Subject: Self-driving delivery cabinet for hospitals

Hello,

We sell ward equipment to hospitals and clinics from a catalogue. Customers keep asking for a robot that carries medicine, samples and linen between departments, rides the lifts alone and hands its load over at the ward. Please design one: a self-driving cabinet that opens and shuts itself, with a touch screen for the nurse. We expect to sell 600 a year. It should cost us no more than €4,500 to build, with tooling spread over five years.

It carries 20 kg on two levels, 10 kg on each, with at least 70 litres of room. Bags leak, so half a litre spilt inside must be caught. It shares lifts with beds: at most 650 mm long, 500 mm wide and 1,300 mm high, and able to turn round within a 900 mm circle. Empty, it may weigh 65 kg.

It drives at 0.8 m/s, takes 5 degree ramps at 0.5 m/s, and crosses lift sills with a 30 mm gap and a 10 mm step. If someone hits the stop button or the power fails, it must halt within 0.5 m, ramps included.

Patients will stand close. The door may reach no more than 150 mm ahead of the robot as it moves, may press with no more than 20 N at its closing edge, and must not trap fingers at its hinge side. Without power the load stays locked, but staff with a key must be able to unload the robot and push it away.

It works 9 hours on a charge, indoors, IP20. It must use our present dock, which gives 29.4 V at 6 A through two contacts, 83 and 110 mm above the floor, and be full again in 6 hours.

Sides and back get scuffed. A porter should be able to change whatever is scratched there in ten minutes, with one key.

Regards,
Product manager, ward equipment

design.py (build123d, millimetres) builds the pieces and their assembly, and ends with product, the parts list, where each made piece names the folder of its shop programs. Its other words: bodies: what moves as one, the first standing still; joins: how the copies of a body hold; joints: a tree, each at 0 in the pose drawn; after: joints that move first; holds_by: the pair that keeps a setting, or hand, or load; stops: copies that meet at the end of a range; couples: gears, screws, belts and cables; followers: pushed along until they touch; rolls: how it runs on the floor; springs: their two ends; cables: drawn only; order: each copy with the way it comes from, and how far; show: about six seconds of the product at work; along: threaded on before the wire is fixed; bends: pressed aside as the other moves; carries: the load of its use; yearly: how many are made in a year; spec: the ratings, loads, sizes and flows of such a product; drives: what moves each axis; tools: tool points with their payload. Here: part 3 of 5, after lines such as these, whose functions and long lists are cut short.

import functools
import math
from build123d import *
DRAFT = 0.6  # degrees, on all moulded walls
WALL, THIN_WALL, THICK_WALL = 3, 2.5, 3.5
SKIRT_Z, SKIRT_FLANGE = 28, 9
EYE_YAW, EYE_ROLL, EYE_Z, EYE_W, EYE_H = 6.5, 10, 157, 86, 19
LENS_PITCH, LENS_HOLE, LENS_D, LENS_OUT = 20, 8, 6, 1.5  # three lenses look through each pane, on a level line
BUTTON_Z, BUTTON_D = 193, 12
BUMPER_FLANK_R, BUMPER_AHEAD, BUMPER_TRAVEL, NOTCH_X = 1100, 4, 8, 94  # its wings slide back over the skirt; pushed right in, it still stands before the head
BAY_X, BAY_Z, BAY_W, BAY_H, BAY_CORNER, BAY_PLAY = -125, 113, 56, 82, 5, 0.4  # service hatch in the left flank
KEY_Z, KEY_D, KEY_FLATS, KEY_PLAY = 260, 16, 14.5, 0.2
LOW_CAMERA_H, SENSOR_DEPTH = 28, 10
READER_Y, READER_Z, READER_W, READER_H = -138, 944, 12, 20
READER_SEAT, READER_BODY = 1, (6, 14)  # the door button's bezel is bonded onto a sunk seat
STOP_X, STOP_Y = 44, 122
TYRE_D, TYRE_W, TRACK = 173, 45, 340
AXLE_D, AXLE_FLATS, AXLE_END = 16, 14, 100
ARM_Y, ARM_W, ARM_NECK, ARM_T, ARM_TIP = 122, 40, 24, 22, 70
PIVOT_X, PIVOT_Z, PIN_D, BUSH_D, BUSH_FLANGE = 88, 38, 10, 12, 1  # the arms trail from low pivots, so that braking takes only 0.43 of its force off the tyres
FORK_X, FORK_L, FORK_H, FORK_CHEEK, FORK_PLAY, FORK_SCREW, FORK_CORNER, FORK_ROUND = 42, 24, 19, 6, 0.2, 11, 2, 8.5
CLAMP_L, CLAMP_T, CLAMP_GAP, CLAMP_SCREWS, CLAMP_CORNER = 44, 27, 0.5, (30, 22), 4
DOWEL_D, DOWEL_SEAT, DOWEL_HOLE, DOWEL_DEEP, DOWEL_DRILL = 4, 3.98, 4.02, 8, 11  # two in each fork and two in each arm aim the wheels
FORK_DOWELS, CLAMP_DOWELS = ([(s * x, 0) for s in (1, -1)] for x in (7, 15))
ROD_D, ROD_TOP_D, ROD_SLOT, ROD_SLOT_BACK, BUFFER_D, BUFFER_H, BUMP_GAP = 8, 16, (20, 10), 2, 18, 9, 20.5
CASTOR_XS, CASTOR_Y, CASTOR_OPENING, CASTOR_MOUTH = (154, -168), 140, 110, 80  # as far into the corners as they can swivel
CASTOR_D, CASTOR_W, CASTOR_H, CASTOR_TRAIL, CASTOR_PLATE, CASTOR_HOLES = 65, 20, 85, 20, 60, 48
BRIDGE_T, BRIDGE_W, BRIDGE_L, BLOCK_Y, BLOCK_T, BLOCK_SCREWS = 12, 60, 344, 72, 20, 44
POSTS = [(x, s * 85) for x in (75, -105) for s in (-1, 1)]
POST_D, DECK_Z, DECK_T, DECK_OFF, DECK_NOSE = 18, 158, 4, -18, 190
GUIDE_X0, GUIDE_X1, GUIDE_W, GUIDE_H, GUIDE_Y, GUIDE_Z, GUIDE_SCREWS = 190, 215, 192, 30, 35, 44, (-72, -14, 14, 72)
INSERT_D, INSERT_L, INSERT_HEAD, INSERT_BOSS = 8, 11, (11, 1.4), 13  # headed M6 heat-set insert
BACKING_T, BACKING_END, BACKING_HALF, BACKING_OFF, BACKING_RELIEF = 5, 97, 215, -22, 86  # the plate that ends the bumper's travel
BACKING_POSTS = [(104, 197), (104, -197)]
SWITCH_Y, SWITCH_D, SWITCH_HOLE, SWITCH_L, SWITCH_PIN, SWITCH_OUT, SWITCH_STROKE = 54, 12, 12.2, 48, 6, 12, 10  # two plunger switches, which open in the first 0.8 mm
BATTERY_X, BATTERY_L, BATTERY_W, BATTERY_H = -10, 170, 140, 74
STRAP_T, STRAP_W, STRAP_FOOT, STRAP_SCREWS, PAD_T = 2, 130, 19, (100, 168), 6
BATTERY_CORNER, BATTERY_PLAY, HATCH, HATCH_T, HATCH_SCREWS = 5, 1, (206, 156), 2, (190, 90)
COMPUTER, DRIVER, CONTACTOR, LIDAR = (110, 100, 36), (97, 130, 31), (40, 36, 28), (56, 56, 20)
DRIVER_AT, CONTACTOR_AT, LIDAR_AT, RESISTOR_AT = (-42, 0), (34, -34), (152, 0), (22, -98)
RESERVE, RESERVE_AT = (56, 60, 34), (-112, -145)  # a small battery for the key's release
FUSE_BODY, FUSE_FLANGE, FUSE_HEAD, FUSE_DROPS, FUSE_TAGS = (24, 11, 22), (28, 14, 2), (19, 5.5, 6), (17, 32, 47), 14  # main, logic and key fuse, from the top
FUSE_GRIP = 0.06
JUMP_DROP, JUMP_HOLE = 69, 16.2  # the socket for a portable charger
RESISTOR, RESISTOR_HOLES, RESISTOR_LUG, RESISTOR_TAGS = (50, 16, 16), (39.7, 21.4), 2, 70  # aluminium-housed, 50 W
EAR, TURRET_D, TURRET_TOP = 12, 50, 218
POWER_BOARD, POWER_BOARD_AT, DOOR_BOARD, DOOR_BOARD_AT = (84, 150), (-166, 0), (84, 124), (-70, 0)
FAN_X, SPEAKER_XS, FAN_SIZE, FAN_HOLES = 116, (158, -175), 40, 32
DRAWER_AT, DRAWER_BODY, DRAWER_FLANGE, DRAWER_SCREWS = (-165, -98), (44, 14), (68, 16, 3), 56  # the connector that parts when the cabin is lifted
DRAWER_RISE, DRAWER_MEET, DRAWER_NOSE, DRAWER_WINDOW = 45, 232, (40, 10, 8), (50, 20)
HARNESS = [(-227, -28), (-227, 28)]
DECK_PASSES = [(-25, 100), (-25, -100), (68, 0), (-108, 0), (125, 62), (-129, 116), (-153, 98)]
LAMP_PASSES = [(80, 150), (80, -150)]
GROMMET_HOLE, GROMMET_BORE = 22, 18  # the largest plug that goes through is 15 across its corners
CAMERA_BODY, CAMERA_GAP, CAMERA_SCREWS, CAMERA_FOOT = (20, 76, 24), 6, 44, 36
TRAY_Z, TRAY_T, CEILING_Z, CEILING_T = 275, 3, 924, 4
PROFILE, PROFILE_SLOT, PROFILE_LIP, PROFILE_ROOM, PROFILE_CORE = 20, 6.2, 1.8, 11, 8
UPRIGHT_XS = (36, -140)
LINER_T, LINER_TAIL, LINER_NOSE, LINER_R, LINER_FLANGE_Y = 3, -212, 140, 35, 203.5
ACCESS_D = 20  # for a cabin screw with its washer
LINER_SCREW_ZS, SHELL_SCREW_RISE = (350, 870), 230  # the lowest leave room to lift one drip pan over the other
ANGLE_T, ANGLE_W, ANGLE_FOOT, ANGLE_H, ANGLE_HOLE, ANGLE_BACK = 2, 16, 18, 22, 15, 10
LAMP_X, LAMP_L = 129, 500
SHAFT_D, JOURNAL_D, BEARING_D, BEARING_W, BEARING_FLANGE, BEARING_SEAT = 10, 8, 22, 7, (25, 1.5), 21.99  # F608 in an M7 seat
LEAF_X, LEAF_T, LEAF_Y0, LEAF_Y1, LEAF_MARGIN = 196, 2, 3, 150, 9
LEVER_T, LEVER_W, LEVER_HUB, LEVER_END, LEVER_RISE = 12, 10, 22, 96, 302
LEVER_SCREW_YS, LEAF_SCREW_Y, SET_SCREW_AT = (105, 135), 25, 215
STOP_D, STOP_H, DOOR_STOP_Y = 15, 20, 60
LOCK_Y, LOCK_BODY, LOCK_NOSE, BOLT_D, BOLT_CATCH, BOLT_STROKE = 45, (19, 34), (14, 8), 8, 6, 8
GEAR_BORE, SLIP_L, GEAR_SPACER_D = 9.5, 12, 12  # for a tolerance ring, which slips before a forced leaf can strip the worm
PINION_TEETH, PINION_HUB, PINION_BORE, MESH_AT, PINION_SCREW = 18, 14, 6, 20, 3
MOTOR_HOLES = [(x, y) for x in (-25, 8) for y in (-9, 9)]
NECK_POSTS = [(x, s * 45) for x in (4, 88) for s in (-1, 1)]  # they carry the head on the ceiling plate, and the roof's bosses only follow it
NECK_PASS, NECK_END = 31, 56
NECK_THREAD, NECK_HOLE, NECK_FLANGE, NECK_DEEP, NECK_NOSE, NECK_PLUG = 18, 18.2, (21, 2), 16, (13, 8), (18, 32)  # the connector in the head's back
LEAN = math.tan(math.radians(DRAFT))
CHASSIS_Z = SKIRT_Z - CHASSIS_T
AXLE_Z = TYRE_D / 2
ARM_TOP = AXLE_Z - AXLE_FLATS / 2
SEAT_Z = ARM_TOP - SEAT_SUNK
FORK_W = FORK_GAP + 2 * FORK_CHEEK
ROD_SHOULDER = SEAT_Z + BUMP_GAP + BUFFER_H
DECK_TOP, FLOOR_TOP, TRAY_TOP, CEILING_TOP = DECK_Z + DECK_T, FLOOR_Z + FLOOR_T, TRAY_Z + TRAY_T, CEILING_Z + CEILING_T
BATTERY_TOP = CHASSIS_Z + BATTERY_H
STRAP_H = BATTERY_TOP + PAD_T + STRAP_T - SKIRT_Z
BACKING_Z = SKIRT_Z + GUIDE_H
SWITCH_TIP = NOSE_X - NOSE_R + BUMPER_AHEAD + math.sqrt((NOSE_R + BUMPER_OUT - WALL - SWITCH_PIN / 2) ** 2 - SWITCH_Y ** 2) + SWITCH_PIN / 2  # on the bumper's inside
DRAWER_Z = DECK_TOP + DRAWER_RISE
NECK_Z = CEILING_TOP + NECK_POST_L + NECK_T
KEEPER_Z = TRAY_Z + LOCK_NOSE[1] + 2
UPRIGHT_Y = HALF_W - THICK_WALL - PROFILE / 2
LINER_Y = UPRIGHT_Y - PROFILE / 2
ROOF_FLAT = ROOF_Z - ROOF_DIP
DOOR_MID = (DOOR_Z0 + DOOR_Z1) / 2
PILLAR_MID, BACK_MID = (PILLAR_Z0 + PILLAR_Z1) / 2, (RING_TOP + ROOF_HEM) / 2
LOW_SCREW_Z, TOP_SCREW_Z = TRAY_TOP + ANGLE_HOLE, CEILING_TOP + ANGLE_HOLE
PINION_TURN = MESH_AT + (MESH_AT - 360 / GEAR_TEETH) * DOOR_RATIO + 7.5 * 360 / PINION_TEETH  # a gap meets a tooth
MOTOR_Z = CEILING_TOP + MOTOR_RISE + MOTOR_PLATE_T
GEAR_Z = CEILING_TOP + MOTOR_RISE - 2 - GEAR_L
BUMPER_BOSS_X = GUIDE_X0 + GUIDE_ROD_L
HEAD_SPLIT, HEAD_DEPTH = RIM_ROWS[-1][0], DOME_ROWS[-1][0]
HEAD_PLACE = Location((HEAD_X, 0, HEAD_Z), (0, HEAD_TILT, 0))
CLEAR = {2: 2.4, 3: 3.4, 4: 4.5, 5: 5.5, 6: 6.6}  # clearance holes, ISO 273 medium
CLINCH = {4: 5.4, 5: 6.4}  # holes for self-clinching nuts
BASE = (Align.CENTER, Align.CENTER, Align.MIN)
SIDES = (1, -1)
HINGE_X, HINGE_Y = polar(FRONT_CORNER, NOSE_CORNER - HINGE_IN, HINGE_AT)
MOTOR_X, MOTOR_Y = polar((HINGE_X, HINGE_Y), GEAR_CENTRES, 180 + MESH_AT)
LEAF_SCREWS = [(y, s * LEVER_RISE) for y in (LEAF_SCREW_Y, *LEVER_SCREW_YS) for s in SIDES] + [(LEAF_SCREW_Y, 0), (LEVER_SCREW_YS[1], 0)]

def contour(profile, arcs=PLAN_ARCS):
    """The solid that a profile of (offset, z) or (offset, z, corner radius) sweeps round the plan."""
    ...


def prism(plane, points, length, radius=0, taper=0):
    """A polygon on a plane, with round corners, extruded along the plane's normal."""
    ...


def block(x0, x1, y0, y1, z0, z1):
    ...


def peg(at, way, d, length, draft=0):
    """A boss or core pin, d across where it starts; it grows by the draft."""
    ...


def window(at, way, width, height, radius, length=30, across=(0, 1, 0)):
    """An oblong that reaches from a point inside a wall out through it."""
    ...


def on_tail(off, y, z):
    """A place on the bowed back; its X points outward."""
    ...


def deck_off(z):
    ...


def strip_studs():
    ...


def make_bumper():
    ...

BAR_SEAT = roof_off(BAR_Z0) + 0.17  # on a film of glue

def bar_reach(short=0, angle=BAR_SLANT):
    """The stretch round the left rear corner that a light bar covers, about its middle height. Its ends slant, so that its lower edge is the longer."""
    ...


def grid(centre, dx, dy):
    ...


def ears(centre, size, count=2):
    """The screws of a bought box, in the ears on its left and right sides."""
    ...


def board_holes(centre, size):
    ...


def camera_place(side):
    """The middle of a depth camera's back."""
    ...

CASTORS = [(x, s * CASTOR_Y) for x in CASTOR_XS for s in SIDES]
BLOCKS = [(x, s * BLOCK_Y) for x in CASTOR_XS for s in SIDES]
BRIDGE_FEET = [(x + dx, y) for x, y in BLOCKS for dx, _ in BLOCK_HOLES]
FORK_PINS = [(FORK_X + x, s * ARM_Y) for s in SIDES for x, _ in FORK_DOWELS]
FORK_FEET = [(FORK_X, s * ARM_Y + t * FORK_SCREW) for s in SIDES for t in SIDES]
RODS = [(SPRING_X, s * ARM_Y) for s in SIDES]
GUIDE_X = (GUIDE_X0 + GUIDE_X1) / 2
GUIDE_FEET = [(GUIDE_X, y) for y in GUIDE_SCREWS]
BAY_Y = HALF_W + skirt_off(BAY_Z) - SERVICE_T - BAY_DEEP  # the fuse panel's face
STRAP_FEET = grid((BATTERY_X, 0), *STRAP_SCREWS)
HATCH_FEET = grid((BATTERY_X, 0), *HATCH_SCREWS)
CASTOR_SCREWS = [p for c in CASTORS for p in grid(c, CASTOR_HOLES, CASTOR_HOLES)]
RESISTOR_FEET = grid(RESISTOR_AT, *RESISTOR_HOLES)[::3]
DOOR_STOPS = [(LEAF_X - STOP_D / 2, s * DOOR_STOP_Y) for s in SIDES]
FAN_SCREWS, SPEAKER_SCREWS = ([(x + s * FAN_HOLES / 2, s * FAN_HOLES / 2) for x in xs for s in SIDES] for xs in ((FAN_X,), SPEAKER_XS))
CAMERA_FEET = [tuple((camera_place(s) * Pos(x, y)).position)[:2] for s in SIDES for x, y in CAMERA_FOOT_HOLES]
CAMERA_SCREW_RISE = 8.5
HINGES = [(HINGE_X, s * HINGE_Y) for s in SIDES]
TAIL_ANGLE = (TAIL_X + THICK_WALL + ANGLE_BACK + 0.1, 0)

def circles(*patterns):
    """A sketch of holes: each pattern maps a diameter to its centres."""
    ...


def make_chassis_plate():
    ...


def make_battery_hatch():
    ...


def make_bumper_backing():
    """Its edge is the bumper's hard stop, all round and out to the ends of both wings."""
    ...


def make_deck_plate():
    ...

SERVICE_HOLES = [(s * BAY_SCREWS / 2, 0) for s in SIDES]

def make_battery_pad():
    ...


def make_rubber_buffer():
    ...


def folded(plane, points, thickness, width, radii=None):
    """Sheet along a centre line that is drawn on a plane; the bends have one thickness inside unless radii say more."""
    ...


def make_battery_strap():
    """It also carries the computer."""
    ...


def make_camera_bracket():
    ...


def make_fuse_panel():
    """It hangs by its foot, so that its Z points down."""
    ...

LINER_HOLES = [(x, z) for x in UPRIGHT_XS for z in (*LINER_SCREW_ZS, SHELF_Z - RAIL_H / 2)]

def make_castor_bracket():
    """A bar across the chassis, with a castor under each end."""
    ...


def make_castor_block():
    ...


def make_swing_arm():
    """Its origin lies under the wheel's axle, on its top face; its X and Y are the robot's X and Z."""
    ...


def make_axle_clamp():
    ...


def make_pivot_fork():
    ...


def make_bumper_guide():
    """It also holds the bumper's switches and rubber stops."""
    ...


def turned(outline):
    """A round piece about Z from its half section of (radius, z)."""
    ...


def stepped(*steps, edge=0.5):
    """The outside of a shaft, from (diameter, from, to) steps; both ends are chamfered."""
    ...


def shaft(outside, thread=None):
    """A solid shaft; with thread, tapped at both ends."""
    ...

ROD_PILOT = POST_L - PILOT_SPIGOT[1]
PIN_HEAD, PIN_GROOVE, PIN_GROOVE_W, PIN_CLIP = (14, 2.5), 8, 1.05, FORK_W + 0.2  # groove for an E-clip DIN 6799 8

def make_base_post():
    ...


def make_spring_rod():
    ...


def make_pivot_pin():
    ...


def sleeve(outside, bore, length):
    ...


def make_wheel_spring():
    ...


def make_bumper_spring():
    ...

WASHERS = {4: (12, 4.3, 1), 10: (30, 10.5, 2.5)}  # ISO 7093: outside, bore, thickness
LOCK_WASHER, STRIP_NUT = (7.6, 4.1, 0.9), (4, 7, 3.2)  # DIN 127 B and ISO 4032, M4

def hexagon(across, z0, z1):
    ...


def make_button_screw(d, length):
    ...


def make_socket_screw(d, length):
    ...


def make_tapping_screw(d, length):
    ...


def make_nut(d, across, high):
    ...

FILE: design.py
def make_pin(d, z0, z1):
    return turned([(0, z0), (d / 2, z0), (d / 2, z1), (0, z1)])


def make_insert():
    across, thick = INSERT_HEAD
    return turned([(3, 0), (3, -INSERT_L), (INSERT_D / 2 - (INSERT_L - thick) * LEAN, -INSERT_L), (INSERT_D / 2, -thick), (across / 2, -thick), (across / 2, 0)])


def make_dowel(d, length):
    return shaft(stepped((d, 0, length), edge=0.1 * d))


def make_clinch_nut(d):
    """Its body stands on z = 0."""
    across = {4: 7.9, 5: 8.7}[d]
    return turned([(d / 2, 2), (across / 2, 2), (across / 2, 0), (CLINCH[d] / 2, 0), (CLINCH[d] / 2, -0.9), (d / 2, -0.9)])


def make_tolerance_ring():
    return sleeve(GEAR_BORE + 0.02, JOURNAL_D - 0.04, SLIP_L)


def make_e_clip():
    with BuildPart() as clip:
        Cylinder(8, 1, align=BASE)
        Hole(PIN_GROOVE / 2)
        with Locations((8, 0, 0)):
            Box(16, 6.6, 4, mode=Mode.SUBTRACT)
    return clip.part


def make_standoff(d, length):
    """Male below, female above."""
    with BuildPart() as standoff:
        add(hexagon({3: 5.5, 4: 7, 5: 8}[d], 0, length))
        add(make_pin(d, -6, 0))
        add(make_pin(d, length - 1.75 * d, length), mode=Mode.SUBTRACT)
    return standoff.part


def make_slot_nut():
    """Its shoulders lie on z = 0, and the slot runs along X. A sprung ball in its back presses on the slot's floor and holds it at its height."""
    half = [(2.95, 0.9), (2.95, 0), (5, 0), (5, -1.5), (3, -3.5)]
    with BuildPart() as nut:
        add(prism(Plane.YZ.offset(-5), half + [(-y, z) for y, z in half[::-1]], 16))
        Cylinder(2, 10, mode=Mode.SUBTRACT)
        with Locations((7, 0, PROFILE_CORE / 2 + PROFILE_LIP - PROFILE / 2 + 1.47)):
            Sphere(1.5)
    return nut.part


def make_cable_bush():
    r, bore = GROMMET_HOLE / 2, GROMMET_BORE / 2
    return turned([(bore, 1.5), (r + 1.5, 1.5), (r + 1.5, 0), (r, 0), (r, -7), (bore, -7)])


def make_tray_plug():
    """Its face lies at z = 0, flush with the tray, and its lip swells below it."""
    r = ACCESS_D / 2
    return turned([(0, 0), (r, 0), (r, -TRAY_T), (r + 0.6, -TRAY_T - 0.5), (r - 1, -TRAY_T - 3), (r - 2.5, -TRAY_T - 3), (r - 2.5, -2), (0, -2)])


def make_rubber_stop():
    return turned([(0, -6), (2, -6), (2, 0), (STOP_D / 2, 0), (STOP_D / 2, STOP_H), (0, STOP_H)])


def make_bearing_outer():
    """F608: the flange bears on z = 0."""
    across, thick = BEARING_FLANGE
    return turned([(6.3, thick), (across / 2, thick), (across / 2, 0), (BEARING_D / 2, 0), (BEARING_D / 2, thick - BEARING_W), (6.3, thick - BEARING_W)])


def make_bearing_inner():
    thick = BEARING_FLANGE[1]
    return turned([(JOURNAL_D / 2, thick), (6.25, thick), (6.25, thick - BEARING_W), (JOURNAL_D / 2, thick - BEARING_W)])


HUB_D, BRAKE_D, BRAKE_Z0, BRAKE_Z1 = 128, 80, -28, -10


def make_hub_stator():
    """The wheel's middle is the origin, and the shaft points to +Z."""
    end = TRACK / 2 - AXLE_END
    with BuildPart() as stator:
        add(turned([(0, BRAKE_Z1), (BRAKE_D / 2, BRAKE_Z1), (BRAKE_D / 2, -16), (55, -16), (55, 16), (AXLE_D / 2, 16), (AXLE_D / 2, end), (3.5, end), (3.5, 20), (0, 20)]))
        with Locations(*[(0, s * (AXLE_FLATS / 2 + 2), TRACK / 2 - ARM_Y - ARM_W / 2) for s in SIDES]):
            Box(AXLE_D, 4, end, align=BASE, mode=Mode.SUBTRACT)
    return stator.part


def make_hub_rotor():
    """Its outer cover bulges over the brake."""
    w, r, room = TYRE_W / 2, HUB_D / 2, BRAKE_D / 2 + 0.5
    return turned([(0, BRAKE_Z0 - 2), (room + 1.5, BRAKE_Z0 - 2), (room + 5.5, -w), (r - 14, -w), (r - 6, 3 - w), (r, 3 - w), (r, w - 3), (r - 6, w - 3), (r - 14, w),
                   (AXLE_D / 2 + 0.05, w), (AXLE_D / 2 + 0.05, 16.2), (55.5, 16.2), (55.5, -16.2), (room, -16.2), (room, BRAKE_Z0 - 0.2), (0, BRAKE_Z0 - 0.2)])


def make_hub_brake():
    """Springs close it on the rotor's cover, and its coil opens it."""
    return make_pin(BRAKE_D, BRAKE_Z0, BRAKE_Z1)


def make_tyre():
    w, r = TYRE_W / 2, TYRE_D / 2
    with BuildPart() as tyre:
        add(turned([(HUB_D / 2, 3 - w), (r - 12, -w), (r - 4, 2 - w), (r, 9 - w), (r, w - 9), (r - 4, w - 2), (r - 12, w), (HUB_D / 2, w - 3)]))
        for z in (-7, 7):
            add(turned([(r - 2, z - 1), (r, z - 1), (r, z + 1), (r - 2, z + 1)]), mode=Mode.SUBTRACT)
        with PolarLocations(r, 24, 7.5):
            with Locations((0, 0, w - 5), (0, 0, 5 - w)):
                Box(9, 3, 12, mode=Mode.SUBTRACT)
    return tyre.part


CASTOR_AXLE = (-CASTOR_TRAIL, 0, CASTOR_D / 2 - CASTOR_H)


def make_castor_plate():
    with BuildPart() as plate:
        with BuildSketch():
            RectangleRounded(CASTOR_PLATE, CASTOR_PLATE, 5)
            add(circles({CLEAR[5]: grid((0, 0), CASTOR_HOLES, CASTOR_HOLES)}), mode=Mode.SUBTRACT)
        extrude(amount=-2)
        add(turned([(0, -2), (14, -2), (18, -5.8), (4, -5.8), (4, -12.2), (6, -12.2), (5, -14), (0, -14)]))  # upper race and king pin
    return plate.part


def make_castor_fork():
    x, _, z = CASTOR_AXLE
    with BuildPart() as fork:
        add(folded(Plane.YZ, [(-13.5, z - 9), (-13.5, -11), (13.5, -11), (13.5, z - 9)], 2, 80))
        add(prism(Plane.XZ.offset(-20), [(20, -9), (-20, -9), (x - 9, z), (x - 4, z - 8), (x + 6, z - 8), (20, -18)], 40), mode=Mode.INTERSECT)
        add(turned([(0, -10), (20, -10), (18, -6), (0, -6)]))  # lower race
        add(make_pin(8.2, -13, 0), mode=Mode.SUBTRACT)
        add([peg((x, -18, z), (0, 1, 0), 6, 36), *(peg((x, s * 14.5, z), (0, s, 0), 10, 4) for s in SIDES)])
    return fork.part


def make_castor_wheel():
    w, r = CASTOR_W / 2, CASTOR_D / 2
    half = [(3.1, 12.3), (8, 12.3), (8, 5), (r - 10, 5), (r - 8, w), (r - 3, w), (r, w - 4)]
    return turned(half + [(x, -z) for x, z in half[::-1]])


def make_door_motor():
    """Worm gearbox 46 x 32 with its motor and encoder; the shaft points to +Z from the face at z = 0."""
    with BuildPart() as motor:
        with BuildSketch():
            with Locations((-8.5, 0)):
                RectangleRounded(46, 32, 3)
        extrude(amount=-25)
        add([make_pin(10, 0, 0.8), peg((-31.5, 0, -12.5), (-1, 0, 0), 24.4, 31), peg((-62.5, 0, -12.5), (-1, 0, 0), 20, 8)])
        add(make_pin(PINION_BORE + 0.1, -25, 1), mode=Mode.SUBTRACT)
        extrude(circles({3: MOTOR_HOLES}), amount=-5, mode=Mode.SUBTRACT)
    return motor.part


MOTOR_FLAT = 2.5


def make_door_motor_shaft():
    with BuildPart() as piece:
        add(make_pin(PINION_BORE - 0.02, -25, 14))
        add(block(MOTOR_FLAT, 5, -5, 5, 3, 14), mode=Mode.SUBTRACT)
    return piece.part


def make_power_button():
    return turned([(0, -20), (5, -20), (5, -12), (BUTTON_D / 2, -12), (BUTTON_D / 2, 0), (8, 0), (7, 1.5), (0, 1.5)])


BOLT_TOP = KEEPER_Z + BOLT_CATCH - TRAY_Z
PLUNGER_D, PLUNGER_Z0, PLUNGER_Z1 = 12, -23, -5


def make_lock_case():
    """Its shoulder bears on z = 0. Its foot is closed, so that nothing but its coil draws the bolt."""
    (d, length), (nose, high), floor = LOCK_BODY, LOCK_NOSE, PLUNGER_Z0 - BOLT_STROKE
    return turned([(0, -length), (d / 2, -length), (d / 2, 0), (nose / 2, 0), (nose / 2, high), (BOLT_D / 2 + 0.05, high),
                   (BOLT_D / 2 + 0.05, PLUNGER_Z1), (PLUNGER_D / 2 + 0.05, PLUNGER_Z1), (PLUNGER_D / 2 + 0.05, floor), (0, floor)])

def make_lock_bolt():
    """If its coil fails, the other leaf still opens, and the keeper is unscrewed from inside."""
    return shaft(stepped((PLUNGER_D, PLUNGER_Z0, PLUNGER_Z1), (BOLT_D, PLUNGER_Z1, BOLT_TOP)))


KEY_BEZEL, KEY_THREAD, KEY_DEEP, KEY_BARREL = (19, 2), 14, 34, (11, 12)


def make_main_switch():
    """Its bezel bears on z = 0."""
    (across, high), (barrel, deep), r = KEY_BEZEL, KEY_BARREL, KEY_D / 2
    with BuildPart() as switch:
        add(turned([(0, -KEY_DEEP), (r - 1, -KEY_DEEP), (r - 1, -KEY_THREAD), (r, -KEY_THREAD), (r, 0), (across / 2, 0), (across / 2 - 1, high), (barrel / 2 + 0.05, high), (barrel / 2 + 0.05, -deep), (0, -deep)]))
        add([block(-r, r, y, y + 2, -KEY_DEEP, 0) for y in (KEY_FLATS / 2, -KEY_FLATS / 2 - 2)], mode=Mode.SUBTRACT)
    return switch.part


def make_main_switch_barrel():
    with BuildPart() as barrel:
        add(make_pin(KEY_BARREL[0], -KEY_BARREL[1], KEY_BEZEL[1]))
        Box(7, 1.6, KEY_BARREL[1], mode=Mode.SUBTRACT)  # keyway
    return barrel.part


SWITCH_COLLAR = (8, -SWITCH_OUT - 12, -SWITCH_OUT - 6)  # diameter, from, to


def make_bumper_switch():
    """A threaded barrel; the tip of its plunger is the origin."""
    (collar, z0, z1), front = SWITCH_COLLAR, -SWITCH_OUT
    return turned([(0, front - SWITCH_L), (SWITCH_D / 2, front - SWITCH_L), (SWITCH_D / 2, front), (SWITCH_PIN / 2 + 0.05, front), (SWITCH_PIN / 2 + 0.05, z1),
                   (collar / 2 + 0.05, z1), (collar / 2 + 0.05, z0 - SWITCH_STROKE), (0, z0 - SWITCH_STROKE)])


def make_bumper_switch_plunger():
    with BuildPart() as plunger:
        add([make_pin(*SWITCH_COLLAR), make_pin(SWITCH_PIN, SWITCH_COLLAR[2], -SWITCH_PIN / 2)])
        with Locations((0, 0, -SWITCH_PIN / 2)):
            Sphere(SWITCH_PIN / 2, arc_size1=0, align=BASE)
    return plunger.part


def make_neck_socket():
    """Its flange bears on z = 0."""
    (flange, high), (nose, deep) = NECK_FLANGE, NECK_NOSE
    return turned([(0, -NECK_DEEP), (NECK_THREAD / 2, -NECK_DEEP), (NECK_THREAD / 2, 0), (flange / 2, 0), (flange / 2, high), (nose / 2 + 0.05, high), (nose / 2 + 0.05, -deep), (0, -deep)])


def make_neck_plug():
    (d, length), (nose, deep), high = NECK_PLUG, NECK_NOSE, NECK_FLANGE[1]
    return turned([(0, -deep), (nose / 2, -deep), (nose / 2, high), (d / 2, high), (d / 2, length - 6), (d / 2 - 2, length), (0, length)])


def drawer_half(z0, z1, mode):
    """Its flange stands on z = 0. The plug has the nose, and the socket the room for it."""
    long, wide, deep = DRAWER_NOSE
    with BuildPart() as half:
        with BuildSketch():
            RectangleRounded(*DRAWER_FLANGE[:2], 3)
            add(circles({CLEAR[5]: [(s * DRAWER_SCREWS / 2, 0) for s in SIDES]}), mode=Mode.SUBTRACT)
        extrude(amount=DRAWER_FLANGE[2])
        with BuildSketch(Plane.XY.offset(z0)):
            RectangleRounded(*DRAWER_BODY, 1.5)
        extrude(amount=z1 - z0)
        with BuildSketch(Plane.XY.offset(z0 if mode == Mode.ADD else z1)):
            RectangleRounded(long, wide, 1.5)
        extrude(amount=-deep, taper=5, mode=mode)
    return half.part


def make_cabin_socket():
    return drawer_half(-12, DRAWER_MEET - 0.5 - DRAWER_Z, Mode.SUBTRACT)


def make_cabin_plug():
    return drawer_half(DRAWER_MEET - FLOOR_TOP, 18, Mode.ADD)


def make_brake_resistor():
    with BuildPart() as resistor:
        Box(*RESISTOR, align=BASE)
        chamfer(resistor.edges().filter_by(Axis.X).group_by(Axis.Z)[-1], 4)
        lugs = grid((0, 0), *RESISTOR_HOLES)[::3]
        with BuildSketch():
            with Locations(*lugs):
                Rectangle(9, 8)
            add(circles({3.2: lugs}), mode=Mode.SUBTRACT)
        extrude(amount=RESISTOR_LUG)
        add(peg((-RESISTOR_TAGS / 2, 0, RESISTOR[2] / 2), (1, 0, 0), 3, RESISTOR_TAGS))
    return resistor.part


def make_battery():
    with BuildPart() as battery:
        Box(BATTERY_L, BATTERY_W, BATTERY_H, align=BASE)
        fillet(battery.edges().filter_by(Axis.Z), BATTERY_CORNER)
    return battery.part


def eared_box(size, count=2, fins=0):
    with BuildPart() as unit:
        Box(*size, align=BASE)
        fillet(unit.edges().filter_by(Axis.Z), 3)
        if fins:
            with Locations((-8, 0, size[2])):
                with GridLocations(0, 9, 1, fins):
                    Box(size[0] - 36, 5, 10, mode=Mode.SUBTRACT)
        with BuildSketch():
            RectangleRounded(size[0] - 6, size[1] + 2 * EAR, 3)
            add(circles({CLEAR[4]: ears((0, 0), size, count)}), mode=Mode.SUBTRACT)
        extrude(amount=EAR_T)
    return unit.part


EAR_T = 3


def make_computer():
    return eared_box(COMPUTER, 4, 9)


def make_motor_driver():
    return eared_box(DRIVER, 4, 11)


def make_contactor():
    return eared_box(CONTACTOR)


def make_reserve_battery():
    return eared_box(RESERVE)


def make_fuse_holder():
    """With its blade fuse; its flange bears on z = 0."""
    with BuildPart() as holder:
        for (long, wide, high), z, way in ((FUSE_BODY, 0, -1), (FUSE_FLANGE, 0, 1), (FUSE_HEAD, FUSE_FLANGE[2], 1)):
            with BuildSketch(Plane.XY.offset(z)):
                RectangleRounded(long + FUSE_GRIP * (way < 0), wide, 1)
            extrude(amount=way * high)
    return holder.part


def make_lidar():
    with BuildPart() as lidar:
        add(eared_box(LIDAR))
        add(make_pin(TURRET_D, LIDAR[2], TURRET_TOP - DECK_TOP))
        fillet(lidar.edges().group_by(Axis.Z)[-1], 4)
    return lidar.part


def make_depth_camera():
    """Its back lies at x = 0, and it looks along +X."""
    with BuildPart() as camera:
        add(window((0, 0, 0), (1, 0, 0), *CAMERA_BODY[1:], 4, CAMERA_BODY[0]))
        add([peg((0, s * CAMERA_SCREWS / 2, CAMERA_SCREW_RISE), (1, 0, 0), 3, 6) for s in SIDES], mode=Mode.SUBTRACT)
        add([peg((CAMERA_BODY[0], k * LENS_PITCH, EYE_Z - DECK_Z), (1, 0, 0), LENS_D, LENS_OUT) for k in (-1, 0, 1)])
    return camera.part


def make_bonded_sensor(width, height, radius, depth=SENSOR_DEPTH, lenses=()):
    """A sealed module that is bonded into its window; its face lies at x = 0, and its lenses are sunk in it."""
    with BuildPart() as sensor:
        add(window((-depth, 0, 0), (1, 0, 0), width - 0.1, height - 0.1, radius, depth))
        for y in lenses:
            add(peg((0, y, 0), (-1, 0, 0), LENS_HOLE, 1), mode=Mode.SUBTRACT)
    return sensor.part


def make_door_button():
    """Its bezel's face lies at x = 0."""
    with BuildPart() as button:
        add(make_bonded_sensor(READER_W, READER_H, 3, READER_SEAT))
        add(window((-SENSOR_DEPTH, 0, 0), (1, 0, 0), *READER_BODY, 1, SENSOR_DEPTH + 1))  # body and key
    return button.part


def make_fan():
    with BuildPart() as fan:
        with BuildSketch():
            RectangleRounded(FAN_SIZE, FAN_SIZE, 3)
            add(circles({FAN_SIZE - 3: [(0, 0)], CLEAR[3]: grid((0, 0), FAN_HOLES, FAN_HOLES)}), mode=Mode.SUBTRACT)
            Circle(9)
            with PolarLocations(13.5, 7):
                Rectangle(11, 2)
        extrude(amount=10)
    return fan.part


def make_speaker():
    with BuildPart() as speaker:
        with BuildSketch():
            RectangleRounded(FAN_SIZE, FAN_SIZE, 4)
            add(circles({CLEAR[3]: grid((0, 0), FAN_HOLES, FAN_HOLES)}), mode=Mode.SUBTRACT)
        extrude(amount=2)
        add(turned([(0, 2), (18, 2), (11, 10), (14, 10), (14, 18), (0, 18)]))
        add(turned([(0, 0), (16, 0), (5, 6), (0, 6)]), mode=Mode.SUBTRACT)
    return speaker.part


def make_hall_switch():
    with BuildPart() as switch:
        Box(12, 22, 6, align=BASE)
        extrude(circles({CLEAR[3]: [(0, 7), (0, -7)]}), amount=6, mode=Mode.SUBTRACT)
    return switch.part


def make_cabin_lamp():
    with BuildPart() as lamp:
        Box(10, 6, LAMP_L)
    return lamp.part


def make_led_strip():
    with BuildPart() as strip:
        add(contour([(BAR_SEAT + 1.2, -4), (BAR_SEAT + 1.2, 4)]))
        add(bar_reach(10, 0), mode=Mode.INTERSECT)
        add(contour([(BAR_SEAT, -30), (BAR_SEAT, 30)]), mode=Mode.SUBTRACT)
    return strip.part


# ---------------------------------------------------------------- catalogue units, as their data sheets give them

FLANGED_BUSH_BORE = 10  # shaft diameter
FLANGED_BUSH_OD = 12  # housing bore
FLANGED_BUSH_L = 10  # length in all, flange included
FLANGED_BUSH_FLANGE = 18  # flange diameter
FLANGED_BUSH_T = 1  # flange thickness
FLANGED_BUSH_CH = 0.8  # length of the lead-in outside


def make_flanged_bush_bush():
    with BuildPart() as bush:
        with Locations((0, 0, FLANGED_BUSH_T - FLANGED_BUSH_L)):
            Cylinder(FLANGED_BUSH_OD / 2, FLANGED_BUSH_L, align=(Align.CENTER, Align.CENTER, Align.MIN))
        chamfer(bush.edges().filter_by(GeomType.CIRCLE).sort_by(Axis.Z)[0], FLANGED_BUSH_CH, FLANGED_BUSH_CH * math.tan(math.radians(30)), reference=bush.faces().filter_by(GeomType.CYLINDER)[0])
        Cylinder(FLANGED_BUSH_FLANGE / 2, FLANGED_BUSH_T, align=(Align.CENTER, Align.CENTER, Align.MIN))
        Cylinder(FLANGED_BUSH_BORE / 2, 3 * FLANGED_BUSH_L, mode=Mode.SUBTRACT)
        rims = bush.edges().filter_by(GeomType.CIRCLE)
        chamfer(rims.group_by(Axis.Z)[-1].sort_by(SortBy.RADIUS)[0], 0.3 * FLANGED_BUSH_T)
        fillet(rims.group_by(Axis.Z)[-1].sort_by(SortBy.RADIUS)[-1], 0.2 * FLANGED_BUSH_T)
    return bush.part


SHOULDER_SCREW_D = 8  # shoulder diameter, h8
SHOULDER_SCREW_L = 40  # shoulder length, +0.25 / 0
SHOULDER_SCREW_M = 6  # thread, major diameter
SHOULDER_SCREW_PITCH = 1  # thread pitch
SHOULDER_SCREW_B = 11  # thread length below the shoulder, neck included
SHOULDER_SCREW_NECK = 4.58  # neck diameter between thread and shoulder
SHOULDER_SCREW_NECKW = 2.6  # neck length, without thread
SHOULDER_SCREW_RELIEF = 2  # grinding relief under the head, where the shoulder doesn't guide
SHOULDER_SCREW_HEAD = 13  # head diameter
SHOULDER_SCREW_K = 5.5  # head height
SHOULDER_SCREW_HEX = 4  # hexagon socket, across flats
SHOULDER_SCREW_SOCKET = 3.3  # socket depth


def make_shoulder_screw_screw():
    down = (Align.CENTER, Align.CENTER, Align.MAX)
    with BuildPart() as screw:
        with Locations((0, 0, SHOULDER_SCREW_L + SHOULDER_SCREW_K)):
            Cylinder(SHOULDER_SCREW_HEAD / 2, SHOULDER_SCREW_K, align=down)
        chamfer(screw.edges().group_by(Axis.Z)[-1], 0.04 * SHOULDER_SCREW_HEAD)
        with BuildSketch(Plane.XY.offset(SHOULDER_SCREW_L + SHOULDER_SCREW_K)):
            RegularPolygon(SHOULDER_SCREW_HEX / 2, 6, major_radius=False)
        extrude(amount=-SHOULDER_SCREW_SOCKET, mode=Mode.SUBTRACT)
        with Locations((0, 0, SHOULDER_SCREW_L)):
            Cylinder(0.47 * SHOULDER_SCREW_D, SHOULDER_SCREW_RELIEF, align=down)
        with Locations((0, 0, SHOULDER_SCREW_L - SHOULDER_SCREW_RELIEF)):
            Cylinder(SHOULDER_SCREW_D / 2, SHOULDER_SCREW_L - SHOULDER_SCREW_RELIEF, align=down)  # the ground shoulder
        chamfer(screw.edges().group_by(Axis.Z)[0], 0.03 * SHOULDER_SCREW_D)
        Cylinder(SHOULDER_SCREW_NECK / 2, SHOULDER_SCREW_NECKW, align=down)
        with Locations((0, 0, -SHOULDER_SCREW_NECKW)):
            Cylinder(SHOULDER_SCREW_M / 2, SHOULDER_SCREW_B - SHOULDER_SCREW_NECKW, align=down)  # the thread, at its major diameter
        chamfer(screw.edges().group_by(Axis.Z)[0], 0.6 * SHOULDER_SCREW_PITCH)
    return screw.part


EMERGENCY_STOP_D = 16  # threaded body in the hole
EMERGENCY_STOP_COLLAR = 20  # collar diameter
EMERGENCY_STOP_COLLAR_H = 5  # collar height
EMERGENCY_STOP_HEAD = 30  # mushroom head diameter
EMERGENCY_STOP_HEAD_H = 14  # head height
EMERGENCY_STOP_RISE = 27  # head's top above the panel, without a key
EMERGENCY_STOP_TRAVEL = 4  # travel to the latch
EMERGENCY_STOP_KEY_D = 0  # lock barrel in the head, 0 for twist release
EMERGENCY_STOP_PANEL = 2  # panel thickness that it is drawn for
EMERGENCY_STOP_MAX_PANEL = 3.5  # thickest panel
EMERGENCY_STOP_NUT = 20  # fixing ring diameter
EMERGENCY_STOP_NUT_H = 4  # fixing ring height
EMERGENCY_STOP_DEEP = 28  # depth behind the panel's front, without solder tabs
EMERGENCY_STOP_BLOCK_W = 8.8  # width of one contact block
EMERGENCY_STOP_BLOCK_L = 17.8  # length of the contact blocks
EMERGENCY_STOP_BLOCKS = 2  # contact blocks side by side
EMERGENCY_STOP_SCREW = 0  # head of a terminal screw, turned from behind (0: solder tabs)
EMERGENCY_STOP_TERM_W = 2.8  # solder tab's width (0: screw terminals)
EMERGENCY_STOP_TERM_T = 0.5  # solder tab's thickness
EMERGENCY_STOP_TERM_L = 6  # solder tab's length


def make_emergency_stop_body():
    with BuildPart() as body:
        Cylinder(EMERGENCY_STOP_COLLAR / 2, EMERGENCY_STOP_COLLAR_H, align=(Align.CENTER, Align.CENTER, Align.MIN))
        fillet(body.edges().group_by(Axis.Z)[-1], 1.2)
        Cylinder(EMERGENCY_STOP_D / 2, EMERGENCY_STOP_MAX_PANEL + EMERGENCY_STOP_NUT_H + 2, rotation=(180, 0, 0), align=(Align.CENTER, Align.CENTER, Align.MIN))
        with Locations((0, 0, EMERGENCY_STOP_COLLAR_H)):
            Cylinder(0.41 * EMERGENCY_STOP_D + 0.15, 2 * EMERGENCY_STOP_TRAVEL + 2, mode=Mode.SUBTRACT)  # the head's stem slides here
    return body.part


def make_emergency_stop_head():
    with BuildPart() as head:
        with Locations((0, 0, EMERGENCY_STOP_RISE - EMERGENCY_STOP_HEAD_H / 2)):
            Cylinder(EMERGENCY_STOP_HEAD / 2, EMERGENCY_STOP_HEAD_H)
        fillet(head.edges().group_by(Axis.Z)[-1], 0.5 * EMERGENCY_STOP_HEAD_H)
        fillet(head.edges().group_by(Axis.Z)[0], 1.5)
        with Locations((0, 0, EMERGENCY_STOP_COLLAR_H - 0.8)):
            Cylinder(0.41 * EMERGENCY_STOP_D, EMERGENCY_STOP_RISE - EMERGENCY_STOP_COLLAR_H - 2, align=(Align.CENTER, Align.CENTER, Align.MIN))
        if EMERGENCY_STOP_KEY_D:
            with Locations((0, 0, EMERGENCY_STOP_RISE - 1)):
                Cylinder(EMERGENCY_STOP_KEY_D / 2, 5, align=(Align.CENTER, Align.CENTER, Align.MIN))
            with Locations((0, 0, EMERGENCY_STOP_RISE + 4)):
                Box(2, 0.55 * EMERGENCY_STOP_KEY_D, 6, mode=Mode.SUBTRACT)  # keyway
        else:
            with BuildSketch(Plane.XY.offset(EMERGENCY_STOP_RISE)):  # arrows that show the way to turn
                for a in (0, 120, 240):
                    SlotArc(CenterArc((0, 0), 0.19 * EMERGENCY_STOP_HEAD, a, 60), 0.035 * EMERGENCY_STOP_HEAD)
                    with Locations(Location((0.19 * EMERGENCY_STOP_HEAD * math.cos(math.radians(a)), 0.19 * EMERGENCY_STOP_HEAD * math.sin(math.radians(a)), 0), (0, 0, a + 30))):
                        RegularPolygon(0.07 * EMERGENCY_STOP_HEAD, 3)
            extrude(amount=-0.7, mode=Mode.SUBTRACT)
    return head.part


def make_emergency_stop_nut():
    with BuildPart() as nut:
        with Locations((0, 0, -EMERGENCY_STOP_PANEL - EMERGENCY_STOP_NUT_H / 2)):
            Cylinder(EMERGENCY_STOP_NUT / 2, EMERGENCY_STOP_NUT_H)
            with PolarLocations(EMERGENCY_STOP_NUT / 2, 12):
                Cylinder(0.05 * EMERGENCY_STOP_NUT, EMERGENCY_STOP_NUT_H, mode=Mode.SUBTRACT)
            Cylinder(EMERGENCY_STOP_D / 2, EMERGENCY_STOP_NUT_H, mode=Mode.SUBTRACT)
    return nut.part


def make_emergency_stop_contacts():
    top = -EMERGENCY_STOP_MAX_PANEL - EMERGENCY_STOP_NUT_H - 2
    with BuildPart() as contacts:
        with Locations((0, 0, top - 3)):
            Box(EMERGENCY_STOP_COLLAR, EMERGENCY_STOP_COLLAR, 6)  # coupling on the body's end
        fillet(contacts.edges().filter_by(Axis.Z), 2)
        with Locations((0, 0, (top - 6 - EMERGENCY_STOP_DEEP) / 2)):
            with GridLocations(EMERGENCY_STOP_BLOCK_W, 0, EMERGENCY_STOP_BLOCKS, 1):
                Box(EMERGENCY_STOP_BLOCK_W - 0.3, EMERGENCY_STOP_BLOCK_L, EMERGENCY_STOP_DEEP + top - 6)
        if EMERGENCY_STOP_SCREW:
            with GridLocations(EMERGENCY_STOP_BLOCK_W, EMERGENCY_STOP_BLOCK_L, EMERGENCY_STOP_BLOCKS, 2):
                with Locations((0, 0, 8 - EMERGENCY_STOP_DEEP)):
                    Box(4.5, 12, 4.5, mode=Mode.SUBTRACT)  # the wire goes in at the block's end
            with GridLocations(EMERGENCY_STOP_BLOCK_W, EMERGENCY_STOP_BLOCK_L - 10, EMERGENCY_STOP_BLOCKS, 2):
                with Locations((0, 0, -EMERGENCY_STOP_DEEP)):
                    Cylinder(EMERGENCY_STOP_SCREW / 2 + 0.5, 6, mode=Mode.SUBTRACT)
                with Locations((0, 0, 2.2 - EMERGENCY_STOP_DEEP)):
                    Cylinder(EMERGENCY_STOP_SCREW / 2, 2.4)  # terminal screw, sunk
                with Locations((0, 0, 1 - EMERGENCY_STOP_DEEP)):
                    Box(EMERGENCY_STOP_SCREW, 1, 1.6, mode=Mode.SUBTRACT)
        else:
            with Locations((0, 0, -EMERGENCY_STOP_DEEP - EMERGENCY_STOP_TERM_L / 2)):
                with GridLocations(EMERGENCY_STOP_BLOCK_W, EMERGENCY_STOP_BLOCK_L - 1.6 * EMERGENCY_STOP_TERM_W, EMERGENCY_STOP_BLOCKS, 2):
                    Box(EMERGENCY_STOP_TERM_W, EMERGENCY_STOP_TERM_T, EMERGENCY_STOP_TERM_L)
    return contacts.part


CIRCULAR_GX_RING = 2  # pins on the circle
CIRCULAR_GX_PC = 7.6  # pins' circle
CIRCULAR_GX_PIND = 2  # pin diameter
CIRCULAR_GX_THREAD = 16  # thread, pitch 1 mm
CIRCULAR_GX_FRONT = 11.5  # from the panel's back to the front end
CIRCULAR_GX_FLANGE = 19  # flange diameter
CIRCULAR_GX_FT = 2.5  # flange thickness
CIRCULAR_GX_REAR = 16  # diameter behind the flange
CIRCULAR_GX_BACK = 7.5  # from the panel's back to the insert's end
CIRCULAR_GX_CUP = 4.5  # length of the solder cups
CIRCULAR_GX_L = 23.5  # length overall
CIRCULAR_GX_INSIDE = 13.2  # bore for the plug
CIRCULAR_GX_NUT = 18  # nut across flats
CIRCULAR_GX_NUTT = 2  # nut thickness


def make_charging_socket():
    """Shell, insert and pins."""
    with BuildPart() as shell:
        with BuildSketch(Plane.XY.offset(-CIRCULAR_GX_BACK)):
            Circle(CIRCULAR_GX_REAR / 2)
        extrude(amount=CIRCULAR_GX_BACK)
        with BuildSketch(Plane.XY.offset(-CIRCULAR_GX_FT)):
            Circle(CIRCULAR_GX_FLANGE / 2)
        extrude(amount=CIRCULAR_GX_FT)
        with BuildSketch():
            Circle(CIRCULAR_GX_THREAD / 2)
        extrude(amount=CIRCULAR_GX_FRONT)
        chamfer(shell.faces().sort_by(Axis.Z)[-1].edges(), 0.4)
        Cylinder(CIRCULAR_GX_INSIDE / 2, 3 * CIRCULAR_GX_L, mode=Mode.SUBTRACT)
        with Locations((0, CIRCULAR_GX_INSIDE / 2, 0)):  # the slot for the plug's key
            Box(2.2, 1.2, CIRCULAR_GX_FRONT + 1, align=(Align.CENTER, Align.CENTER, Align.MIN), mode=Mode.SUBTRACT)
        with Locations((0, 0, -CIRCULAR_GX_BACK)):
            Cylinder(CIRCULAR_GX_INSIDE / 2, CIRCULAR_GX_BACK + 1, align=BASE)
        with Locations((0, 0, -CIRCULAR_GX_BACK - CIRCULAR_GX_CUP)), PolarLocations(CIRCULAR_GX_PC / 2, CIRCULAR_GX_RING, start_angle=90 + 180 / CIRCULAR_GX_RING):
            Cylinder(CIRCULAR_GX_PIND / 2, CIRCULAR_GX_L - 2, align=BASE)
    return shell.part


def make_circular_gx_nut():
    with BuildPart() as nut:
        with BuildSketch(Plane.XY.offset(2)):
            RegularPolygon(CIRCULAR_GX_NUT / 2, 6, major_radius=False)
            Circle(CIRCULAR_GX_THREAD / 2 + 0.04, mode=Mode.SUBTRACT)
        extrude(amount=CIRCULAR_GX_NUTT)
    return nut.part


RING_TERMINAL_HOLE = 4.3  # hole in the ring
RING_TERMINAL_B = 8.5  # ring's outer diameter
RING_TERMINAL_T = 0.8  # ring thickness
RING_TERMINAL_F = 7.8  # from the stud's axis to the sleeve
RING_TERMINAL_H = 10.5  # sleeve length
RING_TERMINAL_BARREL = 4.0  # barrel's outer diameter; its bore is BARREL - 2 T
RING_TERMINAL_BARRELL = 4.8  # barrel length
RING_TERMINAL_SLEEVE = 4.9  # sleeve diameter before crimping


def make_ring_terminal_terminal():
    with BuildPart() as terminal:
        with BuildSketch():
            Circle(RING_TERMINAL_B / 2)
            with Locations((RING_TERMINAL_F / 2 - 0.1, 0)):
                Rectangle(RING_TERMINAL_F - 0.2, 0.85 * RING_TERMINAL_BARREL)  # the neck, which runs into the barrel
            Circle(RING_TERMINAL_HOLE / 2, mode=Mode.SUBTRACT)
        extrude(amount=RING_TERMINAL_T)
        with BuildSketch(Plane.YZ.offset(RING_TERMINAL_F - 0.8)):
            with Locations((0, RING_TERMINAL_BARREL / 2)):
                Circle(RING_TERMINAL_BARREL / 2)
                Circle(RING_TERMINAL_BARREL / 2 - RING_TERMINAL_T, mode=Mode.SUBTRACT)
        extrude(amount=RING_TERMINAL_BARRELL)
    return terminal.part


def make_ring_terminal_sleeve():
    with BuildPart() as sleeve:
        with BuildSketch(Plane.YZ.offset(RING_TERMINAL_F)):
            with Locations((0, RING_TERMINAL_BARREL / 2)):
                Circle(RING_TERMINAL_SLEEVE / 2)
                Circle(RING_TERMINAL_BARREL / 2 + 0.03, mode=Mode.SUBTRACT)
        extrude(amount=RING_TERMINAL_H)
        fillet(sleeve.edges().filter_by(GeomType.CIRCLE).group_by(Axis.X)[-1].sort_by(SortBy.RADIUS)[-1], 0.2)
    return sleeve.part


# ---------------------------------------------------------------- where the copies stand

OVER = Rot(180, 0, 0)
HANDS = (Pos(), OVER)  # left as drawn, right turned over


def facing(point, out):
    """A place whose Z points out, as a screw's head does."""
    return Location(Plane(point, z_dir=out))


def on(points, z):
    return [Pos(x, y, z) for x, y in points]


def under(points, z):
    return [Pos(x, y, z) * OVER for x, y in points]


def both(z, place=Pos()):
    return [Pos(0, 0, z) * hand * place for hand in HANDS]


def flank(points, y, out=1):
    """Places at (x, z) on both flanks, facing outward or inward; their X is upright."""
    return [Location(Plane((x, s * y, z), x_dir=(0, 0, 1), z_dir=(0, s * out, 0))) for s in SIDES for x, z in points]


ALONG_X = Rot(0, 90, 0) * Rot(0, 0, 90)  # Z along X, X along Y
TO_TAIL = (-1, 0, 0)
WHEELS = [Location((0, s * TRACK / 2, AXLE_Z), (s * 90, 0, 0)) for s in SIDES]
PINS = [Location(Plane((PIVOT_X, s * (ARM_Y + FORK_W / 2), PIVOT_Z), x_dir=(0, 0, -1), z_dir=(0, -s, 0))) for s in SIDES]
GUIDES = [(s * GUIDE_Y, GUIDE_Z) for s in SIDES]
SWITCHES = [(s * SWITCH_Y, GUIDE_Z) for s in SIDES]
BAY = Location(Plane((BAY_X, BAY_Y, DECK_Z), x_dir=(0, 1, 0), z_dir=(0, 0, -1)))
FUSES = [BAY * Pos(0, 0, drop) * ALONG_X for drop in FUSE_DROPS]
JUMP = BAY * Pos(-ANGLE_T, 0, JUMP_DROP) * ALONG_X
SERVICE = BAY * Pos(0, 0, DECK_Z - BAY_Z) * ALONG_X  # on the fuse panel's face, behind the middle of the hatch
STUD_INSIDES = [p * OVER for p in strip_studs()]  # on the strip's back, facing into the base
STUD_STACK = WALL + WASHERS[4][2] + STRIP_NUT[2]  # sleeve, washer and first nut
LUGS = [p * Pos(0, 0, STUD_STACK) * Rot(0, 0, turn) for p, turn in ((STUD_INSIDES[0], 180), (STUD_INSIDES[3], 0))]
KEEPERS = [Pos(LEAF_X + LEAF_T, s * LOCK_Y, DOOR_MID) * hand * Pos(0, 0, KEEPER_Z - DOOR_MID) * Rot(90, 0, 0) for s in SIDES for hand in HANDS]
NECK = HEAD_PLACE * Pos(NECK_PASS, 0, -HEAD_DEPTH) * OVER
GEARS = [Location((x, y, GEAR_Z), (0, 0, 180)) for x, y in HINGES]
MOTORS = [Pos(MOTOR_X, s * MOTOR_Y, MOTOR_Z) * OVER for s in SIDES]
PINIONS = [Location((MOTOR_X, s * MOTOR_Y, GEAR_Z), (0, 0, s * PINION_TURN)) for s in SIDES]
UPPER_LEVERS, LOWER_LEVERS = (both(DOOR_MID + s * LEVER_RISE, Pos(HINGE_X, HINGE_Y)) for s in SIDES)
LEVERS = [place for pair in zip(UPPER_LEVERS, LOWER_LEVERS) for place in pair]
LEVER_FOOT = DOOR_MID + LEVER_RISE - LEVER_T / 2
BEARINGS = on(HINGES, FLOOR_TOP) + under(HINGES, CEILING_Z)
SIDE_ANGLES = [Location((UPRIGHT_XS[0], s * (UPRIGHT_Y + ANGLE_BACK), CEILING_TOP), (0, 0, s * 90)) for s in SIDES]
TAIL_ANGLES = [Location((TAIL_ANGLE[0] - ANGLE_BACK, 0, z), (0, 0, 180)) for z in (TRAY_TOP, CEILING_TOP)]
PILLAR_SCREWS = [(UPRIGHT_XS[0], PILLAR_MID + s * SHELL_SCREW_RISE) for s in SIDES]
BACK_SCREWS = [(UPRIGHT_XS[1], BACK_MID + s * SHELL_SCREW_RISE) for s in SIDES]
LOW_SCREW, TOP_SCREW = [(UPRIGHT_XS[0], LOW_SCREW_Z)], [(UPRIGHT_XS[0], TOP_SCREW_Z)]
RAIL_SCREWS = [p for p in LINER_HOLES if p[1] not in LINER_SCREW_ZS]
PANEL_SCREWS = [p for p in LEAF_SCREWS if p[0] not in LEVER_SCREW_YS or not p[1]]
BOARD_HOLES = [(board_holes(POWER_BOARD_AT, POWER_BOARD), DECK_TOP), (board_holes(DOOR_BOARD_AT, DOOR_BOARD), CEILING_TOP)]
BUTTON = on_tail(deck_off(BUTTON_Z), 0, BUTTON_Z) * Rot(0, 90 - DRAFT, 0)
STOP = Pos(STOP_X, STOP_Y, ROOF_FLAT)
LAMP_Y = LINER_Y - LINER_T - 3
ANGLE_NUTS = [p * facing((-ANGLE_T, 0, ANGLE_HOLE), TO_TAIL) for p in TAIL_ANGLES + SIDE_ANGLES]
COMPUTER_FEET = ears((BATTERY_X, 0), COMPUTER, 4)
CHIN_X = 93

if __name__ == "__main__":
    button, socket, tapping = make_button_screw, make_socket_screw, make_tapping_screw

    def at(places, piece):
        return [place * piece for place in places]

    assembly = Compound(children=[
        Pos(0, 0, CHASSIS_Z) * make_chassis_plate(),  # Chassis plate-1
        *at(on(BLOCKS, SKIRT_Z), make_castor_block()),  # Castor block
        *at(on([(x, 0) for x in CASTOR_XS], CASTOR_H), make_castor_bracket()),  # Castor bracket
        *at(on(CASTORS, CASTOR_H), make_castor_plate()),  # Castor plate
        *at(on(CASTORS, CASTOR_H), make_castor_fork()),  # Castor fork
        *at([p * Location(CASTOR_AXLE, (90, 0, 0)) for p in on(CASTORS, CASTOR_H)], make_castor_wheel()),  # Castor wheel
        *at(under(CASTOR_SCREWS, CASTOR_H - 2), button(5, 12)),  # Castor screw
        *at(under([TAIL_ANGLE], TRAY_Z) + under([TAIL_ANGLE], CEILING_Z) + on(NECK_POSTS, NECK_Z), make_clinch_nut(5)),  # Large clinch nut
        *at(ANGLE_NUTS + under(COMPUTER_FEET, BATTERY_TOP + PAD_T) + under(DOOR_STOPS, TRAY_Z) + [SERVICE * p for p in under(SERVICE_HOLES, -ANGLE_T)], make_clinch_nut(4)),  # Small clinch nut
        *at(on(BRIDGE_FEET, CASTOR_H + BRIDGE_T), socket(6, 75)),  # Bracket screw
        *at(on([(FORK_X, s * ARM_Y) for s in SIDES], SKIRT_Z), make_pivot_fork()),  # Pivot fork
        *at(under(FORK_FEET, CHASSIS_Z), button(6, 16)),  # Fork screw
        *at(on(FORK_PINS, SKIRT_Z - 5) + on([(x, s * ARM_Y) for s in SIDES for x, _ in CLAMP_DOWELS], ARM_TOP - 7), make_dowel(DOWEL_D, 12)),  # Dowel
        *at([Location((0, s * ARM_Y, ARM_TOP), (90, 0, 0)) for s in SIDES], make_swing_arm()),  # Swing arm
        *at([facing((PIVOT_X, s * ARM_Y + t * ARM_NECK / 2, PIVOT_Z), (0, t, 0)) for s in SIDES for t in SIDES], make_flanged_bush_bush()),  # Arm bush
        *at(PINS, make_pivot_pin()),  # Pivot pin
        *at([p * Pos(0, 0, PIN_CLIP + 0.02) for p in PINS], make_e_clip()),  # Pin clip
        *at(WHEELS, make_hub_stator()),  # Hub stator
        *at(WHEELS, make_hub_brake()),  # Hub brake
        *at(WHEELS, make_hub_rotor()),  # Hub rotor
        *at(WHEELS, make_tyre()),  # Tyre
        *at(on([(0, s * ARM_Y) for s in SIDES], ARM_TOP + CLAMP_GAP), make_axle_clamp()),  # Axle clamp
        *at(on([p for s in SIDES for p in grid((0, s * ARM_Y), *CLAMP_SCREWS)], ARM_TOP + CLAMP_GAP + CLAMP_T), socket(6, 40)),  # Clamp screw

        *at(on(RODS, SKIRT_Z), make_spring_rod()),  # Spring rod
        *at(on(RODS, SKIRT_Z) + on(RODS, ROD_SHOULDER - BUFFER_H), make_rubber_buffer()),  # Rubber buffer
        *at(on(RODS, SKIRT_Z + ROD_PILOT), sleeve(*WASHERS[10])),  # Spring pilot
        *at(on(RODS, SEAT_Z), make_wheel_spring()),  # Wheel spring
        *at(under(RODS, CHASSIS_Z) + on(RODS, DECK_TOP), button(4, 12)),  # Rod screw
        *at(on(POSTS, SKIRT_Z), make_base_post()),  # Base post
        *at(under(POSTS, CHASSIS_Z), button(6, 16)),  # Post screw
        Pos(GUIDE_X, 0, SKIRT_Z) * make_bumper_guide(),  # Bumper guide-1
        *at(under(GUIDE_FEET, CHASSIS_Z) + on(GUIDE_FEET, BACKING_Z + BACKING_T), button(5, 12)),  # Guide screw
        *at(on(BACKING_POSTS, SKIRT_Z), make_standoff(4, GUIDE_H)),  # Backing standoff
        Pos(0, 0, BACKING_Z) * make_bumper_backing(),  # Bumper backing-1
        *at(on(BACKING_POSTS, BACKING_Z + BACKING_T), button(4, 10)),  # Backing screw
        Pos(BUMPER_AHEAD, 0, 0) * make_bumper(),  # Bumper-1
        *at([Pos(SWITCH_TIP, y, z) * ALONG_X for y, z in SWITCHES], make_bumper_switch()),  # Bumper switch
        *at([Pos(SWITCH_TIP, y, z) * ALONG_X for y, z in SWITCHES], make_bumper_switch_plunger()),  # Bumper switch plunger
        *at([facing((x, y, z), (way, 0, 0)) for x, way in ((GUIDE_X1, 1), (GUIDE_X0, -1)) for y, z in SWITCHES], make_nut(SWITCH_D, 14, 2.5)),  # Bumper switch nut
        *at([facing((BUMPER_BOSS_X, y, z), TO_TAIL) for y, z in GUIDES], make_insert()),  # Bumper insert
        *at([facing((BUMPER_BOSS_X, y, z), TO_TAIL) for y, z in GUIDES], make_shoulder_screw_screw()),  # Bumper rod
        *at([facing((BUMPER_BOSS_X, y, z), TO_TAIL) for y, z in GUIDES], make_bumper_spring()),  # Bumper spring
        Pos(FAN_X, 0, SKIRT_Z) * make_fan(),  # Fan-1
        *at(on(FAN_SCREWS, SKIRT_Z + 10), button(3, 14)),  # Fan screw
        *at(on([(x, 0) for x in SPEAKER_XS], SKIRT_Z), make_speaker()),  # Speaker
        *at(on(SPEAKER_SCREWS, SKIRT_Z + 2), button(3, 6)),  # Speaker screw
        Pos(BATTERY_X, 0, CHASSIS_Z) * make_battery(),  # Battery-1
        Pos(BATTERY_X, 0, CHASSIS_Z - HATCH_T) * make_battery_hatch(),  # Battery hatch-1
        *at(under(HATCH_FEET, CHASSIS_Z - HATCH_T), button(5, 8)),  # Hatch screw
        Pos(BATTERY_X, 0, BATTERY_TOP - PAD_T / 2) * make_battery_pad(),  # Battery pad-1
        Pos(BATTERY_X, 0, SKIRT_Z) * make_battery_strap(),  # Battery strap-1
        *at(on(STRAP_FEET, SKIRT_Z + STRAP_T), button(5, 8)),  # Strap screw
        Pos(BATTERY_X, 0, SKIRT_Z + STRAP_H) * make_computer(),  # Computer-1
        *at(on(COMPUTER_FEET, SKIRT_Z + STRAP_H + EAR_T), button(4, 8)),  # Computer screw
        Pos(0, 0, DECK_Z) * make_deck_plate(),  # Deck plate-1
        *at([camera_place(s) * Pos(0, 0, -ANGLE_T) for s in SIDES], make_camera_bracket()),  # Camera bracket
        *at([camera_place(s) for s in SIDES], make_depth_camera()),  # Depth camera
        *at([camera_place(s) * facing((-ANGLE_T, t * CAMERA_SCREWS / 2, CAMERA_SCREW_RISE), TO_TAIL) for s in SIDES for t in SIDES], button(3, 6)),  # Camera screw
        *at(under(CAMERA_FEET, DECK_Z - ANGLE_T), button(4, 6)),  # Camera bracket screw
        *at(on(DECK_PASSES, DECK_TOP) + on(HARNESS, TRAY_TOP) + on(HARNESS + LAMP_PASSES, CEILING_TOP), make_cable_bush()),  # Cable bush
        Pos(*DRIVER_AT, DECK_TOP) * make_motor_driver(),  # Motor driver-1
        Pos(*CONTACTOR_AT, DECK_TOP) * make_contactor(),  # Contactor-1
        Pos(*RESERVE_AT, DECK_TOP) * make_reserve_battery(),  # Reserve battery-1
        Pos(*RESISTOR_AT, DECK_TOP) * make_brake_resistor(),  # Brake resistor-1
        *at(on(RESISTOR_FEET, DECK_TOP + RESISTOR_LUG), button(3, 6)),  # Resistor screw
        BAY * make_fuse_panel(),  # Fuse panel-1
